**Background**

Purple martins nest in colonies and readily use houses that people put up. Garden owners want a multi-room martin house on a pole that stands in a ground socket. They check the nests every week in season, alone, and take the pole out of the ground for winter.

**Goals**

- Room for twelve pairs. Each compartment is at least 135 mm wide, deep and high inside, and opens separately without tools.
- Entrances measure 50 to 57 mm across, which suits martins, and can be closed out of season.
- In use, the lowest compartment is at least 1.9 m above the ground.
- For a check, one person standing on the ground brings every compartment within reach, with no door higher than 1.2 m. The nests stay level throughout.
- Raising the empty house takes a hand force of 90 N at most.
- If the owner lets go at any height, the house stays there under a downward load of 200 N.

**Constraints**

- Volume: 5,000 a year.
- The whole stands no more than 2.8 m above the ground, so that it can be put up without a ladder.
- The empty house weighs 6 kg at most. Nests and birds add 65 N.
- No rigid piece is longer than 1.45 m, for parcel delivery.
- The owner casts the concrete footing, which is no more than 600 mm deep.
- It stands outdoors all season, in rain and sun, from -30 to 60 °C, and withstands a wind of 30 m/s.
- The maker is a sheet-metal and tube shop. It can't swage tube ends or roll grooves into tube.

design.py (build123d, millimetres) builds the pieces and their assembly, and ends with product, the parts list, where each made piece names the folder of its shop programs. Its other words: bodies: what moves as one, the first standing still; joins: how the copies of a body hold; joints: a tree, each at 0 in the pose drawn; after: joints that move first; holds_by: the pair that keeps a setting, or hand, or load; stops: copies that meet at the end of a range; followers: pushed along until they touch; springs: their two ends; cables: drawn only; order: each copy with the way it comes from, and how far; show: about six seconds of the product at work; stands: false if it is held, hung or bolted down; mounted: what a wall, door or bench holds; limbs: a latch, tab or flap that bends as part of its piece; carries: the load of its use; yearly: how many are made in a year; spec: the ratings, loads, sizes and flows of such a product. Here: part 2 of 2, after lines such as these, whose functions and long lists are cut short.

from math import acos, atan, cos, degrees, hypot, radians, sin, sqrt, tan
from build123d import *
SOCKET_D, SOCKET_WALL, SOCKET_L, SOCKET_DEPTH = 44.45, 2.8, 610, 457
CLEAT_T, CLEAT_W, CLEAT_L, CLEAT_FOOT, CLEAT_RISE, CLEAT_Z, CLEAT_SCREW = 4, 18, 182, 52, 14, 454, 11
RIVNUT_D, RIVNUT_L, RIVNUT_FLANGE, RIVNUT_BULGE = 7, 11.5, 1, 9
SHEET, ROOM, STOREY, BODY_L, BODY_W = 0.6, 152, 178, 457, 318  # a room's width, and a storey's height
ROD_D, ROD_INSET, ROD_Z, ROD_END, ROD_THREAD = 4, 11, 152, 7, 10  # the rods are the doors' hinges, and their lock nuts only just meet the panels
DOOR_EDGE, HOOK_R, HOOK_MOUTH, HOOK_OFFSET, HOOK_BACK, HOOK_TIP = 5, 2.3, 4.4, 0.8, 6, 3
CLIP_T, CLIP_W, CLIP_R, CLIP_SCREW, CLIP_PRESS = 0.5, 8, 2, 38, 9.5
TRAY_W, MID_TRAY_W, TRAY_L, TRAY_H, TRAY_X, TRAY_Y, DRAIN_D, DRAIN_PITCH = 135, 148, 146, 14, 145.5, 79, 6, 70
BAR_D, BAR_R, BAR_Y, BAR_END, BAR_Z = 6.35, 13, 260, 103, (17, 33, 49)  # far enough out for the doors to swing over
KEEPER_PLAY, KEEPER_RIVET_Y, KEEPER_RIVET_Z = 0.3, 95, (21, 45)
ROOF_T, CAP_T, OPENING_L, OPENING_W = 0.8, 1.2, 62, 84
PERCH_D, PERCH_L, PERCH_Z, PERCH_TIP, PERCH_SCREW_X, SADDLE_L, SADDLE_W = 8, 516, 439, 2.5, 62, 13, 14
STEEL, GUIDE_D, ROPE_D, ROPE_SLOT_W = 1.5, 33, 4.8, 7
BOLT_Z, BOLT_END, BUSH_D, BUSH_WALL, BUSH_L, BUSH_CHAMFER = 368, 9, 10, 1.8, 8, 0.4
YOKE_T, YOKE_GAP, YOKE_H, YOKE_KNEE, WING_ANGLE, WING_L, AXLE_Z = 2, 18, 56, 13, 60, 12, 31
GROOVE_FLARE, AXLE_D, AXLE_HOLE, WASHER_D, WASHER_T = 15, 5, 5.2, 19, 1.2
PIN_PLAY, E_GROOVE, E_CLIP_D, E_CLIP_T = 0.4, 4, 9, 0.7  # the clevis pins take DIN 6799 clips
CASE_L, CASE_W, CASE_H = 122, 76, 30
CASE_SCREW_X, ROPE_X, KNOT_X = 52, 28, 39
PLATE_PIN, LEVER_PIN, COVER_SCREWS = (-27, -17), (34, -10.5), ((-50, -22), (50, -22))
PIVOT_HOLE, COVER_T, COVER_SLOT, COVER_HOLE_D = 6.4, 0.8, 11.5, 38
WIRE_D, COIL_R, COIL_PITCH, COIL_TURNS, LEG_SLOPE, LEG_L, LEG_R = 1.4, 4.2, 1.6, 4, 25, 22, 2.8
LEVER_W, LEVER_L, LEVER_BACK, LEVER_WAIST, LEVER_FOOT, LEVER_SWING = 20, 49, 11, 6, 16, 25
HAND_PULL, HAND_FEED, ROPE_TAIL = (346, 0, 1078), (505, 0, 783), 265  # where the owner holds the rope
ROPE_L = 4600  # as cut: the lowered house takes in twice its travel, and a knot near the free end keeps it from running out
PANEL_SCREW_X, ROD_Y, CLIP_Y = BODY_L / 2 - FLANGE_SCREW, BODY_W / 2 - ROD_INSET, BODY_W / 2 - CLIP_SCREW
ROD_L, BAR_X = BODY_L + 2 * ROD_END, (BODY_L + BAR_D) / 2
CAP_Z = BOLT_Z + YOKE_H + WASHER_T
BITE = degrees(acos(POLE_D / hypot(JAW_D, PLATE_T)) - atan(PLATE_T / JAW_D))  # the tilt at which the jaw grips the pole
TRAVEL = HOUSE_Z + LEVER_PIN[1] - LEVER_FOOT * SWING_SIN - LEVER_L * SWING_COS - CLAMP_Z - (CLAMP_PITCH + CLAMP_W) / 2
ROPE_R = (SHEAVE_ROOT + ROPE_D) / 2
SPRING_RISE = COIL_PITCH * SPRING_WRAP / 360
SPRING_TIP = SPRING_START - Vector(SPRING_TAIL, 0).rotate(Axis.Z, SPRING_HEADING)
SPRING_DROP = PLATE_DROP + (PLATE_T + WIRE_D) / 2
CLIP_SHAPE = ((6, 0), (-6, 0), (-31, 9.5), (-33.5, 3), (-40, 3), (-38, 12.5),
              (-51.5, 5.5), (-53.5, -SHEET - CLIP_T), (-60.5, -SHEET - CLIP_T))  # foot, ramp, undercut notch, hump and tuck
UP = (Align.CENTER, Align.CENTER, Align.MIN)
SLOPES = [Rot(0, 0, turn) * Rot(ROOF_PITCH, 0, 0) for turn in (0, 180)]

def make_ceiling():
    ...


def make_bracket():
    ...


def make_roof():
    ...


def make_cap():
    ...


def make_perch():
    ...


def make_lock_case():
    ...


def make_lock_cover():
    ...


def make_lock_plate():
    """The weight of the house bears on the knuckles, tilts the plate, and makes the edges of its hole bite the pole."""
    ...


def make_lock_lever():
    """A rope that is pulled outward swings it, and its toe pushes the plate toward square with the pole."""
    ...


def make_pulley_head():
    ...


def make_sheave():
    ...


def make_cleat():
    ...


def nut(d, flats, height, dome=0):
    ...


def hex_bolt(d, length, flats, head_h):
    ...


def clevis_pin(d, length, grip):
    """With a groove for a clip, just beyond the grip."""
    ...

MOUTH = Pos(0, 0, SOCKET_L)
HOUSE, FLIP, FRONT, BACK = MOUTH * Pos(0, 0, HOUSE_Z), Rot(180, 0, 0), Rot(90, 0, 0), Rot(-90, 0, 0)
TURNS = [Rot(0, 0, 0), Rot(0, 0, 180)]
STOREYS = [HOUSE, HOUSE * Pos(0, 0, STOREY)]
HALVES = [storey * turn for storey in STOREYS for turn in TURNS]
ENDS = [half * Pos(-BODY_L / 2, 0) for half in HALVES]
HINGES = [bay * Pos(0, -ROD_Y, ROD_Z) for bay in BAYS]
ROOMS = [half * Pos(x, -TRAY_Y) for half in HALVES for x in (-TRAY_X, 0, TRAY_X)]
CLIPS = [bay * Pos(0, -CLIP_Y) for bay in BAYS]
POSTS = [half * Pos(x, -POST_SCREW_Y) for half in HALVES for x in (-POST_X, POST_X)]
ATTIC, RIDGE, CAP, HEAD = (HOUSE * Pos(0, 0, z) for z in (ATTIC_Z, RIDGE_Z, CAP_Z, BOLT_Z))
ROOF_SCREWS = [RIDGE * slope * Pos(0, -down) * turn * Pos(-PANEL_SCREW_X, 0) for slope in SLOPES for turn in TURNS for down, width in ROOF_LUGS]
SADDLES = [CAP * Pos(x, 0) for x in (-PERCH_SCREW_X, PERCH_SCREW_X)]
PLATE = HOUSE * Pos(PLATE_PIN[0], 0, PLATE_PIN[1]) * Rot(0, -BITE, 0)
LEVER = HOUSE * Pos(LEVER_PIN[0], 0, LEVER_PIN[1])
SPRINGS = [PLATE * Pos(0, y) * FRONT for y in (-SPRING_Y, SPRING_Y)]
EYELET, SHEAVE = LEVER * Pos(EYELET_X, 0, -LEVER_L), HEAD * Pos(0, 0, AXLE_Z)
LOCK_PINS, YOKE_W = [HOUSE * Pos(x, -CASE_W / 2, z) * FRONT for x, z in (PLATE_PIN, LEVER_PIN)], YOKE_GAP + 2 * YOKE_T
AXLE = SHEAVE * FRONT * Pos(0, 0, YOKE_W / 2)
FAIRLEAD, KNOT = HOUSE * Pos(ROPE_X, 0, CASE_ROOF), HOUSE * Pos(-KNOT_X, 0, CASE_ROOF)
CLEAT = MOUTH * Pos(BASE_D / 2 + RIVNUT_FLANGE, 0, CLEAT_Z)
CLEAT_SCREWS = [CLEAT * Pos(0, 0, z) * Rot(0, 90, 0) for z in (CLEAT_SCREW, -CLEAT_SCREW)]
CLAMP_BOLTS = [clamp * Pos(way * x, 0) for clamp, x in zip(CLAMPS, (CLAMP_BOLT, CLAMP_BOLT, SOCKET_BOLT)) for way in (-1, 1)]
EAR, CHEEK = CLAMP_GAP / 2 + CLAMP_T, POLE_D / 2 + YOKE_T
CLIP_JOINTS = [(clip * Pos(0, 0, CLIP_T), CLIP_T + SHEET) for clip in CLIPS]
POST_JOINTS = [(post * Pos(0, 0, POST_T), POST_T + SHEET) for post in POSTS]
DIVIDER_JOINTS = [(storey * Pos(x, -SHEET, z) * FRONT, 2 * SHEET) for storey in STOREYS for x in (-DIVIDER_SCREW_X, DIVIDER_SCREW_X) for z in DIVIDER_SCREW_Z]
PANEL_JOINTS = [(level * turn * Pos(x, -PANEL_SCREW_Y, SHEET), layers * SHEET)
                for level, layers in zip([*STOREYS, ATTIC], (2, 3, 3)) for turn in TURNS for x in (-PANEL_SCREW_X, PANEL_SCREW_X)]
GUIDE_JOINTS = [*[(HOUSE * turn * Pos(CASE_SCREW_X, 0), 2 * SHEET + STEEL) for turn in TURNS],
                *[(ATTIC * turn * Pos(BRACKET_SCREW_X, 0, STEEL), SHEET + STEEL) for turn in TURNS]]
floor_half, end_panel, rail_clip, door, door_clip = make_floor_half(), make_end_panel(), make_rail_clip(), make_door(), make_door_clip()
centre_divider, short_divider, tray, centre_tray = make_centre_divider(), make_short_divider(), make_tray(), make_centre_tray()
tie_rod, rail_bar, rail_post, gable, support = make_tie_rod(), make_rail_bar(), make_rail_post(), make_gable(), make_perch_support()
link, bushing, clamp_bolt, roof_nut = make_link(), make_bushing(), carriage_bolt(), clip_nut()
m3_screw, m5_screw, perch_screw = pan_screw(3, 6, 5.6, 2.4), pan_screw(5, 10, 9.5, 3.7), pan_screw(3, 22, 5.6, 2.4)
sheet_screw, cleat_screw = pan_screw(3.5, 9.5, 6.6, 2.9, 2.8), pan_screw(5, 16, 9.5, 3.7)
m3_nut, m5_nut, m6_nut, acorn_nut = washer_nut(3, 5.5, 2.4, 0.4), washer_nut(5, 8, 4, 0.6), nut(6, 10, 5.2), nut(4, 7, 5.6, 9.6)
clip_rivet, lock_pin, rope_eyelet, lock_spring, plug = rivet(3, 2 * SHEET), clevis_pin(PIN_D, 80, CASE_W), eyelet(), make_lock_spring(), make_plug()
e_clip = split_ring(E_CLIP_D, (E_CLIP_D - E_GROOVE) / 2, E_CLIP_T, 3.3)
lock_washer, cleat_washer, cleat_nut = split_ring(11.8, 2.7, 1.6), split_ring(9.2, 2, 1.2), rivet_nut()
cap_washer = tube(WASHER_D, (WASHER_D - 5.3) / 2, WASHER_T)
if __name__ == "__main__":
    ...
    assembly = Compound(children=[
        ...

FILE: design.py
        *[place * Pos(0, EAR) * BACK * lock_washer for place in CLAMP_BOLTS],  # Lock washer
        *[place * Pos(0, EAR + 1.6) * BACK * m6_nut for place in CLAMP_BOLTS],  # Clamp nut
        CLEAT * Rot(0, 0, -90) * Rot(0, 90, 0) * make_cleat(),  # Cleat-1
        *[place * Pos(0, 0, -RIVNUT_FLANGE) * cleat_nut for place in CLEAT_SCREWS],  # Cleat nut
        *[place * Pos(0, 0, CLEAT_T) * cleat_washer for place in CLEAT_SCREWS],  # Cleat washer

        *[place * Pos(0, 0, CLEAT_T + 1.2) * cleat_screw for place in CLEAT_SCREWS],  # Cleat screw
        HEAD * make_pulley_head(),  # Pulley head-1
        SHEAVE * FRONT * make_sheave(),  # Sheave-1
        AXLE * clevis_pin(AXLE_D, 26, YOKE_W),  # Sheave axle-1
        AXLE * Pos(0, 0, -YOKE_W - PIN_PLAY - E_CLIP_T) * e_clip,  # Axle clip-1
        HEAD * Pos(0, 0, YOKE_H - YOKE_T) * Cylinder(2.5, 12, align=UP),  # Cap stud-1
        *[HEAD * side * Pos(0, 0, CHEEK) * bushing for side in (FRONT, BACK)],  # Bushing
        HEAD * FRONT * Pos(0, 0, CHEEK + BUSH_L) * hex_bolt(6, 60, 10, 4),  # Head bolt-1
        HEAD * BACK * Pos(0, 0, CHEEK + BUSH_L) * nut(6, 10, 7),  # Head nut-1
        CAP * make_cap(),  # Roof cap-1
        *[CAP * Pos(0, 0, z) * cap_washer for z in (-WASHER_T, CAP_T)],  # Cap washer
        CAP * Pos(0, 0, CAP_T + WASHER_T) * nut(5, 8, 6.2),  # Cap nut-1
        *[place * Pos(0, 0, CAP_T) * support for place in SADDLES],  # Perch support
        HOUSE * Pos(0, 0, PERCH_Z) * make_perch(),  # Perch-1
        *[place * Pos(0, 0, PERCH_Z + PERCH_D / 2 - CAP_Z) * perch_screw for place in SADDLES],  # Perch screw
        *[place * FLIP * m3_nut for place in SADDLES],  # Perch nut
        *[half * floor_half for half in HALVES],  # Floor half
        *[end * end_panel for end in ENDS],  # End panel
        *[end * Pos(0, 0, BAR_Z[1]) * side * Pos(0, -BAR_END) * rail_clip for end in ENDS for side in (Location(), FLIP)],  # Rail clip
        *[end * Pos(-SHEET, y, z) * Rot(0, -90, 0) * clip_rivet for end in ENDS for y in (-KEEPER_RIVET_Y, KEEPER_RIVET_Y) for z in KEEPER_RIVET_Z],  # Clip rivet
        *[half * centre_divider for half in HALVES],  # Centre divider
        *[half * Pos(x, 0) * short_divider for half in HALVES for x in (-ROOM / 2, ROOM / 2)],  # Short divider
        *[half * Pos(x, -TRAY_Y) * tray for half in HALVES for x in (-TRAY_X, TRAY_X)],  # Tray
        *[half * Pos(0, -TRAY_Y) * centre_tray for half in HALVES],  # Centre tray
        *[room * plug for room in ROOMS],  # Winter plug
        *[hinge * door for hinge in HINGES],  # Door
        *[place * door_clip for place in CLIPS],  # Door clip
        *[half * Pos(0, -ROD_Y, ROD_Z) * tie_rod for half in HALVES],  # Tie rod
        *[end * Pos(0, y, ROD_Z) * Rot(0, -90, 0) * acorn_nut for end in ENDS for y in (-ROD_Y, ROD_Y)],  # Acorn nut
        *[half * Pos(0, -BAR_Y, z) * rail_bar for half in HALVES for z in BAR_Z],  # Rail bar
        *[place * rail_post for place in POSTS],  # Rail post
        ATTIC * make_ceiling(),  # Ceiling-1
        ATTIC * make_bracket(),  # Centre bracket-1
        *[ATTIC * turn * Pos(-BODY_L / 2, 0) * gable for turn in TURNS],  # Gable
        RIDGE * make_roof(),  # Roof-1
        *[place * roof_nut for place in ROOF_SCREWS],  # Roof nut
        *[place * Pos(0, 0, ROOF_T) * sheet_screw for place in ROOF_SCREWS],  # Roof screw
        *[place * m3_screw for place, grip in CLIP_JOINTS],  # Clip screw
        *[place * Pos(0, 0, -grip) * FLIP * m3_nut for place, grip in CLIP_JOINTS],  # Clip nut
        *[place * m3_screw for place, grip in POST_JOINTS],  # Post screw
        *[place * Pos(0, 0, -grip) * FLIP * m3_nut for place, grip in POST_JOINTS],  # Post nut
        *[place * m3_screw for place, grip in DIVIDER_JOINTS],  # Divider screw
        *[place * Pos(0, 0, -grip) * FLIP * m3_nut for place, grip in DIVIDER_JOINTS],  # Divider nut
        *[place * m3_screw for place, grip in PANEL_JOINTS],  # Panel screw
        *[place * Pos(0, 0, -grip) * FLIP * m3_nut for place, grip in PANEL_JOINTS],  # Panel nut
        *[place * m5_screw for place, grip in GUIDE_JOINTS],  # Guide screw
        *[place * Pos(0, 0, -grip) * FLIP * m5_nut for place, grip in GUIDE_JOINTS],  # Guide nut
        HOUSE * make_lock_case(),  # Lock case-1
        HOUSE * make_lock_cover(),  # Lock cover-1
        *[HOUSE * Pos(x, 0, z) * side * Pos(0, 0, CASE_W / 2 + COVER_T) * sheet_screw for side in (FRONT, BACK) for x, z in COVER_SCREWS],  # Cover screw
        *[place * lock_pin for place in LOCK_PINS],  # Lock pin
        *[place * Pos(0, 0, -CASE_W - PIN_PLAY - E_CLIP_T) * Rot(0, 0, 90) * e_clip for place in LOCK_PINS],  # Pin clip
        PLATE * make_lock_plate(),  # Lock plate-1
        *[place * lock_spring for place in SPRINGS],  # Lock spring
        LEVER * make_lock_lever(),  # Lock lever-1
        *[place * rope_eyelet for place in (EYELET, FAIRLEAD, KNOT)],  # Rope eyelet
    ])


def xyz(place, *point):
    return list((place * Pos(*point or (0, 0, 0))).position)


def some(name, first, last=None):
    return [f"{name}-{n}" for n in range(first, (last or first) + 1)]


def put(copies, way=None, travel=40):
    return {"put": copies, "from": way, "travel": travel} if way else {"put": copies}


def built(name, steps, way, travel=40):
    """What is built aside, and then put in as one."""
    return [{"group": name, "steps": steps}, put(["@" + name], way, travel)]


def screwed(name, first, last, way=(0, 0, 1)):
    return [put(some(name + " screw", first, last), way), put(some(name + " nut", first, last), [-w for w in way])]


def made(folder, material, finish, **more):
    return {"folder": folder, "material": material, "finish": finish, **more}


def bought(name, material="stainless steel 304", finish="stainless steel", **more):
    return {"bought": name, "material": material, "finish": finish, **more}


def thread(male, d, pitch, start, end):
    return [{"male": male, "d": d, "pitch": pitch, "from": [0, 0, start], "to": [0, 0, end]}]


ABOVE, BELOW, LEFT, RIGHT, FORE, AFT = (0, 0, 1), (0, 0, -1), (-1, 0, 0), (1, 0, 0), (0, -1, 0), (0, 1, 0)
ALUMINIUM, GALVANISED, STRIP, MILD, S355 = "aluminium 3003-H14", "galvanised steel DX51D", "steel DC01", "mild steel S235", "structural steel S355"
SPRING_STRIP, WHITE, BARE, ZINC = "stainless spring steel 301", "white paint", "aluminium", "zinc steel"
PLATED, PLATED_BOLT = ({"material": steel, "finish": ZINC} for steel in ("cold-heading steel C10C", "bolt steel 23MnB4"))
DOOR_SWING = (91.3, 92.6)  # until it meets the rim of the floor above, or the eave
UNHOOK, SHOW_DROP = 79, 800  # the angle at which a door comes off its rod

def storey_steps(s):
    """Floor, dividers and end panels of storey s, 0 or 1."""
    a, b = 2 * s + 1, 2 * s + 2
    floor = [put(some("Floor half", a)), put(some("Floor half", b), AFT)]
    for h, way in ((a, 1), (b, -1)):
        floor.append({"put": some("Door clip", 3 * h - 2, 3 * h), "path": [[0, 3.6 * way, 0], [0, 0, 30]]})
    floor += screwed("Clip", 3 * a - 2, 3 * b)
    steps = built(f"floor {s + 1}", floor, ABOVE) if s else floor + built("lock", LOCK_STEPS, BELOW) + screwed("Guide", 1, 2)
    wall = [put(some("Centre divider", a)), put(some("Centre divider", b), AFT), *screwed("Divider", 4 * s + 1, 4 * s + 4, FORE)]
    steps += built(f"centre wall {s + 1}", wall, ABOVE)
    for e, way in ((a, LEFT), (b, RIGHT)):
        end = [put(some("End panel", e)), put(some("Rail clip", 2 * e - 1, 2 * e), way), put(some("Clip rivet", 4 * e - 3, 4 * e), way)]
        steps += built(f"end {e}", end, way)
    return steps + panel_steps(s) + [put(some("Winter plug", 3 * a - 2, 3 * b), ABOVE, 200),
                                     put(some("Tray", 2 * a - 1, 2 * b) + some("Centre tray", a, b), ABOVE, 200),
                                     put(some("Short divider", 2 * a - 1, 2 * b), ABOVE, 200)]


def panel_steps(level):
    steps = []
    for n, out in ((4 * level + 1, -170), (4 * level + 3, 170)):
        steps.append({"put": some("Panel screw", n, n + 1), "path": [[0, 0, 7], [0, out, 0]] if level < 2 else [[0, 0, 40]]})
        steps.append({"put": some("Panel nut", n, n + 1), "path": [[0, 0, -14], [0, out, 0]]})
    return steps

def porch_steps(h):
    """Doors, tie rod and rail of one side of a storey, h from 1 to 4."""
    out = FORE if h % 2 else AFT
    rail = [put(some("Rail bar", 3 * h)), put(some("Rail post", 2 * h - 1, 2 * h), ABOVE), put(some("Rail bar", 3 * h - 2, 3 * h - 1), out, 180)]
    swung = Rot(0, 0, 0 if h % 2 else 180) * Rot(-UNHOOK, 0, 0)
    return [put(some("Tie rod", h), RIGHT, ROD_L + 20),
            {"put": some("Door", 3 * h - 2, 3 * h), "turn": {"at": xyz(HINGES[3 * h - 1]), "axis": [out[1], 0, 0], "angle": UNHOOK},
             "path": [xyz(swung, 0, y, z) for y, z in ((-HOOK_OFFSET, HOOK_OFFSET), (0, HOOK_TIP + HOOK_R - HOOK_OFFSET), (HOOK_OFFSET - HOOK_BACK - HOOK_R, 0), (0, -200))]},
            *built(f"rail {h}", rail, out, 180),
            {"put": some("Post screw", 2 * h - 1, 2 * h), "path": [[0, 0, 80], [0, 100 * out[1], 0]]},  # in over the rail, then down
            put(some("Post nut", 2 * h - 1, 2 * h), BELOW)]


def clamp_steps(name, n):
    return [put(some(name, 1), FORE), put(some(name, 2), AFT), put(some("Carriage bolt", n, n + 1), FORE),
            put(some("Lock washer", n, n + 1), AFT), put(some("Clamp nut", n, n + 1), AFT)]


LOCK_STEPS = [
    put(["Lock case-1"]), put(some("Rope eyelet", 2, 3), BELOW), put(some("Lock spring", 1, 2), BELOW), put(["Lock plate-1"], RIGHT, 120), put(["Lock pin-1"], FORE, 90),
    *built("lever", [put(["Lock lever-1"]), put(["Rope eyelet-1"], BELOW)], RIGHT, 60), put(["Lock pin-2"], FORE, 90), put(some("Pin clip", 1, 2), BELOW)]
HOUSE_STEPS = [
    *storey_steps(0), *storey_steps(1),
    *built("ceiling", [put(["Ceiling-1"]), put(["Centre bracket-1"], ABOVE), *screwed("Guide", 3, 4)], ABOVE),
    *built("left gable", [put(["Gable-1"]), put(some("Roof nut", 1, 2) + some("Roof nut", 7, 8), RIGHT)], ABOVE),
    *built("right gable", [put(["Gable-2"]), put(some("Roof nut", 3, 6), LEFT)], ABOVE),
    *panel_steps(2), put(["Roof-1"], ABOVE, 100),
    *[put(some("Roof screw", n, n + 3), xyz(slope, 0, 0, 1)) for n, slope in zip((1, 5), SLOPES)],
    *[step for h in (1, 2, 3, 4) for step in porch_steps(h)],
    put(["Acorn nut-1", "Acorn nut-2", "Acorn nut-5", "Acorn nut-6"], LEFT), put(["Acorn nut-3", "Acorn nut-4", "Acorn nut-7", "Acorn nut-8"], RIGHT),
    put(["Lock cover-1"], BELOW, 70), put(some("Cover screw", 1, 2), FORE), put(some("Cover screw", 3, 4), AFT)]
MAST_STEPS = [
    put(["Top section-1"]), put(["Splice sleeve-1"], BELOW, 120),
    *built("head", [put(["Pulley head-1"]), put(["Cap stud-1"], BELOW, 80), put(["Sheave-1"], RIGHT), put(["Sheave axle-1"], FORE), put(["Axle clip-1"], LEFT)], ABOVE),
    put(["Bushing-1"], FORE), put(["Head bolt-1"], FORE, 70), put(["Bushing-2"], AFT), put(["Head nut-1"], AFT),
    *[put([copy], ABOVE) for copy in ("Cap washer-1", "Roof cap-1", "Cap washer-2", "Cap nut-1")],
    put(some("Perch support", 1, 2), ABOVE), put(["Perch-1"], ABOVE), *screwed("Perch", 1, 2)]
ON_HOUSE = {"Floor half": 4, "End panel": 4, "Rail clip": 8, "Clip rivet": 16, "Centre divider": 4, "Short divider": 8, "Tray": 8, "Centre tray": 4,
            "Door clip": 12, "Tie rod": 4, "Acorn nut": 8, "Rail bar": 12, "Rail post": 8, "Ceiling": 1, "Centre bracket": 1, "Gable": 2, "Roof": 1,
            "Lock case": 1, "Lock cover": 1, "Cover screw": 4, "Lock pin": 2, "Pin clip": 2, "Lock spring": 2, "Winter plug": 12,
            **{f"{name} {kind}": count for name, count in (("Clip", 12), ("Post", 8), ("Divider", 8), ("Panel", 12), ("Guide", 4), ("Roof", 8))
               for kind in ("screw", "nut")}}

product = {
    "name": "Purple martin house on a pole with rope hoist and ground socket",
    "yearly": 5000,
    "pieces": {
        "Floor half": made("floor_half", ALUMINIUM, WHITE), "End panel": made("end_panel", ALUMINIUM, WHITE),
        "Rail clip": made("rail_clip", ALUMINIUM, WHITE), "Door": made("door", ALUMINIUM, WHITE),
        "Centre divider": made("centre_divider", ALUMINIUM, BARE), "Short divider": made("short_divider", ALUMINIUM, BARE),
        "Tray": made("tray", ALUMINIUM, BARE), "Centre tray": made("centre_tray", ALUMINIUM, BARE),
        "Winter plug": made("plug", "HDPE", "black plastic"), "Door clip": made("door_clip", SPRING_STRIP, "stainless steel", flexible=True),
        "Tie rod": made("tie_rod", MILD, ZINC, threads=[
            {"male": True, "d": ROD_D, "pitch": 0.7, "from": [way * ROD_L / 2, 0, 0], "to": [way * (ROD_L / 2 - ROD_THREAD), 0, 0]} for way in (-1, 1)]),
        "Rail bar": made("rail_bar", "aluminium 6061-T4", WHITE), "Rail post": made("rail_post", ALUMINIUM, WHITE),
        "Ceiling": made("ceiling", ALUMINIUM, WHITE), "Centre bracket": made("bracket", GALVANISED, ZINC),
        "Gable": made("gable", ALUMINIUM, WHITE), "Roof": made("roof", ALUMINIUM, WHITE), "Roof cap": made("cap", ALUMINIUM, WHITE),
        "Perch support": made("perch_support", ALUMINIUM, WHITE), "Perch": made("perch", "aluminium 6061-T6", WHITE),
        "Lock case": made("lock_case", GALVANISED, ZINC), "Lock cover": made("lock_cover", GALVANISED, ZINC),
        "Lock plate": made("lock_plate", STRIP, ZINC), "Lock lever": made("lock_lever", MILD, ZINC),
        "Lock spring": made("lock_spring", SPRING_STRIP, "stainless steel", flexible=True),
        "Pulley head": made("pulley_head", STRIP, ZINC), "Sheave": made("sheave", "PA6", "black plastic"),
        "Bushing": made("bushing", "brass C360", "brass"),
        "Top section": made("top_section", S355, ZINC), "Centre section": made("centre_section", S355, ZINC),
        "Bottom section": made("bottom_section", S355, ZINC), "Splice sleeve": made("sleeve", S355, ZINC), "Ground socket": made("socket", S355, ZINC),
        "Splice pin": made("splice_pin", "stainless steel 304", "stainless steel", set=True),
        "Upper clamp": made("upper_clamp", S355, ZINC), "Lower clamp": made("lower_clamp", S355, ZINC),
        "Socket clamp": made("socket_clamp", S355, ZINC), "Link": made("link", STRIP, ZINC), "Cleat": made("cleat", S355, "dark grey paint"),
        **{name + " screw": bought("ISO7045 M3x6") for name in ("Clip", "Post", "Divider", "Panel")},
        **{name + " nut": bought("M3 nut with captive lock washer", threads=thread(False, 3, 0.5, 0.4, 2.8)) for name in ("Clip", "Post", "Divider", "Panel", "Perch")},
        "Perch screw": bought("ISO7045 M3x22"), "Acorn nut": bought("DIN986 M4 dome lock nut", threads=thread(False, 4, 0.7, 0, 5.6)),
        "Guide screw": bought("ISO7045 M5x10"), "Guide nut": bought("M5 nut with captive lock washer", threads=thread(False, 5, 0.8, 0.6, 4.6)),
        "Roof screw": bought("TAPPING 3.5x9.5"), "Cover screw": bought("TAPPING 3.5x9.5"), "Cleat screw": bought("ISO7045 M5x16"),
        "Cleat washer": bought("DIN127 M5 spring lock washer"),
        "Cleat nut": bought("M5 blind rivet nut, knurled", **PLATED, set=True, threads=thread(False, 5, 0.8, -4.5, RIVNUT_FLANGE - RIVNUT_L)),
        "Roof nut": bought("U clip nut for 3.5 tapping screw", SPRING_STRIP, flexible=True),
        "Clip rivet": bought(f"RIVET 3x{2 * SHEET}", "aluminium 5052-H32", BARE),
        "Lock pin": bought("grooved clevis pin 6 x 80", **PLATED), "Sheave axle": bought("grooved clevis pin 5 x 26", **PLATED),
        **{name: bought(f"DIN6799 {E_GROOVE}", SPRING_STRIP, flexible=True) for name in ("Pin clip", "Axle clip")},
        "Rope eyelet": bought("eyelet 8 x 1.5", "brass C260", "nickel", set=True),
        "Cap stud": bought("STUD M5x12", **PLATED_BOLT),
        "Cap washer": bought("fender washer 3/16 x 3/4 in"), "Cap nut": bought("ISO7040 M5", **PLATED),
        "Head bolt": bought("ISO4017 M6x60", **PLATED_BOLT), "Head nut": bought("ISO7040 M6", **PLATED),
        "Carriage bolt": bought("DIN603 M6x16 carriage bolt", **PLATED, threads=thread(True, 6, 1, -4, -16)),
        "Lock washer": bought("DIN127 M6 spring lock washer", "spring steel", ZINC), "Clamp nut": bought("ISO4032 M6", **PLATED),
        "Socket pin": bought("ISO8752 6x50 spring pin", "spring steel", ZINC)},
    "bodies": {
        "pole": [], "house": [copy for name, count in ON_HOUSE.items() for copy in some(name, 1, count)] + some("Rope eyelet", 2, 3),
        "plate": ["Lock plate-1"], "lever": ["Lock lever-1", "Rope eyelet-1"], "sheave": ["Sheave-1"],
        **{f"door {n}": some("Door", n) for n in range(1, 13)}},
    "joins": [
        ["Socket pin-1", "Ground socket-1", "press"], ["Splice pin-1", "Centre section-1", "stake"], ["Splice sleeve-1", "Top section-1", "press"],
        # the sleeve keeps the top section upright, and the key pin in its slots keeps it from turning
        ["Top section-1", "Centre section-1", "rests"], ["Bottom section-1", "Socket pin-1", "rests"],
        *[[copy, "Bottom section-1", "stake"] for copy in some("Cleat nut", 1, 2)],  # each is collapsed behind the wall by its own thread
        # each clamp is two halves and two bolts. The first two also squeeze the links between their ears; the second closes the bottom section
        # on the centre section, and the third the socket on the bottom section. The upper cleat nut stops the centre section as it is put in
        ["Upper clamp-1", "Centre section-1", "clamp"], ["Lower clamp-1", "Bottom section-1", "clamp"], ["Socket clamp-1", "Ground socket-1", "clamp"],
        ["Axle clip-1", "Sheave axle-1", "snap"], *[[f"Pin clip-{n}", f"Lock pin-{n}", "snap"] for n in (1, 2)],
        ["Cap stud-1", "Pulley head-1", "press"], ["Rope eyelet-1", "Lock lever-1", "stake"],
        *[[copy, "Lock case-1", "stake"] for copy in some("Rope eyelet", 2, 3)],
        *[[post, bar, "weld"] for h in (1, 2, 3, 4) for post in some("Rail post", 2 * h - 1, 2 * h)
          for bar in some("Rail bar", 3 * h - 2, 3 * h)],  # resistance-welded at the crossings
        *[[copy, f"Floor half-{h}", "rests"] for h in (1, 2, 3, 4) for copy in some("Tray", 2 * h - 1, 2 * h) + some("Centre tray", h) + some("Winter plug", 3 * h - 2, 3 * h)]],
    "joints": [
        # Only lowering needs the lever: in hoisting the plate slips by itself. It grips whichever section it is on, and the house can turn
        # on the pole until its bracket seats
        {"name": "lift", "type": "slide", "on": "pole", "moves": "house", "at": xyz(HOUSE), "axis": ABOVE, "range": [-TRAVEL, 0],
         "after": {"lever": LEVER_SWING}, "holds_by": ["Lock plate-1", "Top section-1"]},
        {"name": "lever", "type": "hinge", "on": "house", "moves": "lever", "at": xyz(LEVER), "axis": FORE, "range": [0, LEVER_SWING]},
        {"name": "plate", "type": "hinge", "on": "house", "moves": "plate", "at": xyz(PLATE), "axis": AFT, "range": [0, BITE]},  # the toe stops just short of square
        {"name": "sheave", "type": "hinge", "on": "pole", "moves": "sheave", "at": xyz(SHEAVE), "axis": FORE},
        # only opening needs the clip pressed: a door that is pushed shut rides over the hump
        *[{"name": f"door {n + 1}", "type": "hinge", "on": "house", "moves": f"door {n + 1}", "at": xyz(hinge), "axis": RIGHT if n // 3 % 2 else LEFT,
           "range": [0, DOOR_SWING[n // 6]], "after": {f"clip {n + 1}": CLIP_PRESS}, "holds_by": [f"Door clip-{n + 1}", f"Door-{n + 1}"]}
          for n, hinge in enumerate(HINGES)]],
    "limbs": [{"name": f"clip {n + 1}", "of": f"Door clip-{n + 1}", "box": [[-CLIP_W, -65, -5], [CLIP_W, CLIP_SHAPE[1][0], 15]],
               "at": xyz(clip, 0, CLIP_SHAPE[1][0], CLIP_T / 2), "axis": LEFT if n // 3 % 2 else RIGHT, "range": [0, CLIP_PRESS]} for n, clip in enumerate(CLIPS)],
    "stops": [
        {"joint": "lift", "at": 0, "between": ["Centre bracket-1", "Bushing-1"]},
        {"joint": "lift", "at": -TRAVEL, "between": ["Lock lever-1", "Upper clamp-1"]},  # a house that has turned lands on its lock cover
        {"joint": "lever", "at": 0, "between": ["Lock lever-1", "Lock case-1"]},
        {"joint": "lever", "at": LEVER_SWING, "between": ["Lock lever-1", "Lock cover-1"]}],
    "followers": [{"joint": "plate", "between": ["Lock plate-1", "Lock lever-1"], "toward": -1}],
    "springs": [{"copy": f"Lock spring-{n}", "from": ["house", xyz(place, *SPRING_TIP)], "to": ["plate", xyz(place, LEG_L, -SPRING_DROP, SPRING_RISE / 2)]}
                for n, place in enumerate(SPRINGS, 1)],
    "cables": [{"d": ROPE_D, "length": ROPE_L, "finish": "white rope", "through": [
        ["house", xyz(KNOT, 0, -5, -3), AFT], ["house", xyz(KNOT, 0, 7, -7), BELOW], ["house", xyz(KNOT, 0, 0, -8), ABOVE],
        ["house", xyz(KNOT, 0, 0, 8), ABOVE], ["house", xyz(ATTIC, -ROPE_R, 0, 0), ABOVE],
        ["pole", xyz(SHEAVE, -ROPE_R, 0, 0), ABOVE], ["pole", xyz(SHEAVE, 0, 0, ROPE_R), RIGHT], ["pole", xyz(SHEAVE, ROPE_R, 0, 0), BELOW],
        ["house", xyz(ATTIC, ROPE_R, 0, 0), BELOW], ["house", xyz(FAIRLEAD), BELOW], ["house", xyz(HOUSE, ROPE_X, 0, LEVER_PIN[1]), BELOW],
        ["lever", xyz(EYELET), (0.3, 0, -1)],
        ["pole", xyz(MOUTH, *HAND_PULL), (0.35, 0, -1)], ["pole", xyz(MOUTH, *HAND_FEED), (0.3, 0, -1)], ["pole", xyz(MOUTH * Pos(HAND_FEED), 0, 0, -ROPE_TAIL), BELOW]]}],
    # The rope is reeved as the house is built, the links are held until their bolts are in,
    # and the lever is held out while the mast passes the lock
    "order": [
        put(["Ground socket-1"]), put(["Socket pin-1"], FORE, 60),
        *built("base", [put(["Bottom section-1"]), put(some("Cleat nut", 1, 2), RIGHT)], ABOVE, SOCKET_DEPTH + 20), *clamp_steps("Socket clamp", 5),
        put(["Cleat-1"], RIGHT), put(some("Cleat washer", 1, 2), RIGHT), put(some("Cleat screw", 1, 2), RIGHT),
        *built("centre", [put(["Centre section-1"]), put(["Splice pin-1"], LEFT)], ABOVE, 160),
        put(some("Link", 1, 2), FORE), *clamp_steps("Lower clamp", 3), *clamp_steps("Upper clamp", 1),
        *built("house on its mast", HOUSE_STEPS + built("mast", MAST_STEPS, ABOVE, 1510), ABOVE, 120)],
    "show": [
        {"move": {"lever": LEVER_SWING}, "seconds": 0.4}, {"move": {"lift": -SHOW_DROP, "sheave": degrees(SHOW_DROP / ROPE_R)}, "seconds": 1.6}, {"move": {"lever": 0}, "seconds": 0.3},
        {"move": {"clip 2": CLIP_PRESS, "clip 7": CLIP_PRESS}, "seconds": 0.2}, {"move": {"door 2": 30, "door 7": 30}, "seconds": 0.9},
        {"move": {"door 2": 0, "door 7": 0}, "seconds": 0.8}, {"move": {"clip 2": 0, "clip 7": 0}, "seconds": 0.2}, {"move": {"lift": 0, "sheave": 0}, "seconds": 1.6}],
    "carries": [{"on": some("Floor half", 1, 4), "newtons": 65}],  # twelve nests with their birds, which lie on the trays
    "stands": False, "mounted": ["Ground socket-1"],
    "spec": {"use": "outdoor", "celsius": [-30, 60], "loads": [
        {"joint": "lift", "newtons": 200},
        {"on": "Cleat-1", "newtons": 200, "way": (0.5, 0, 0.87), "at": xyz(CLEAT, CLEAT_RISE, 0, -CLEAT_FOOT / 2 - CLEAT_RISE)},  # a full pull on the rope
        {"on": "Top section-1", "newtons": 123, "way": AFT, "at": xyz(STOREYS[1])}]},  # a wind of 30 m/s on the house, put on the pole
}
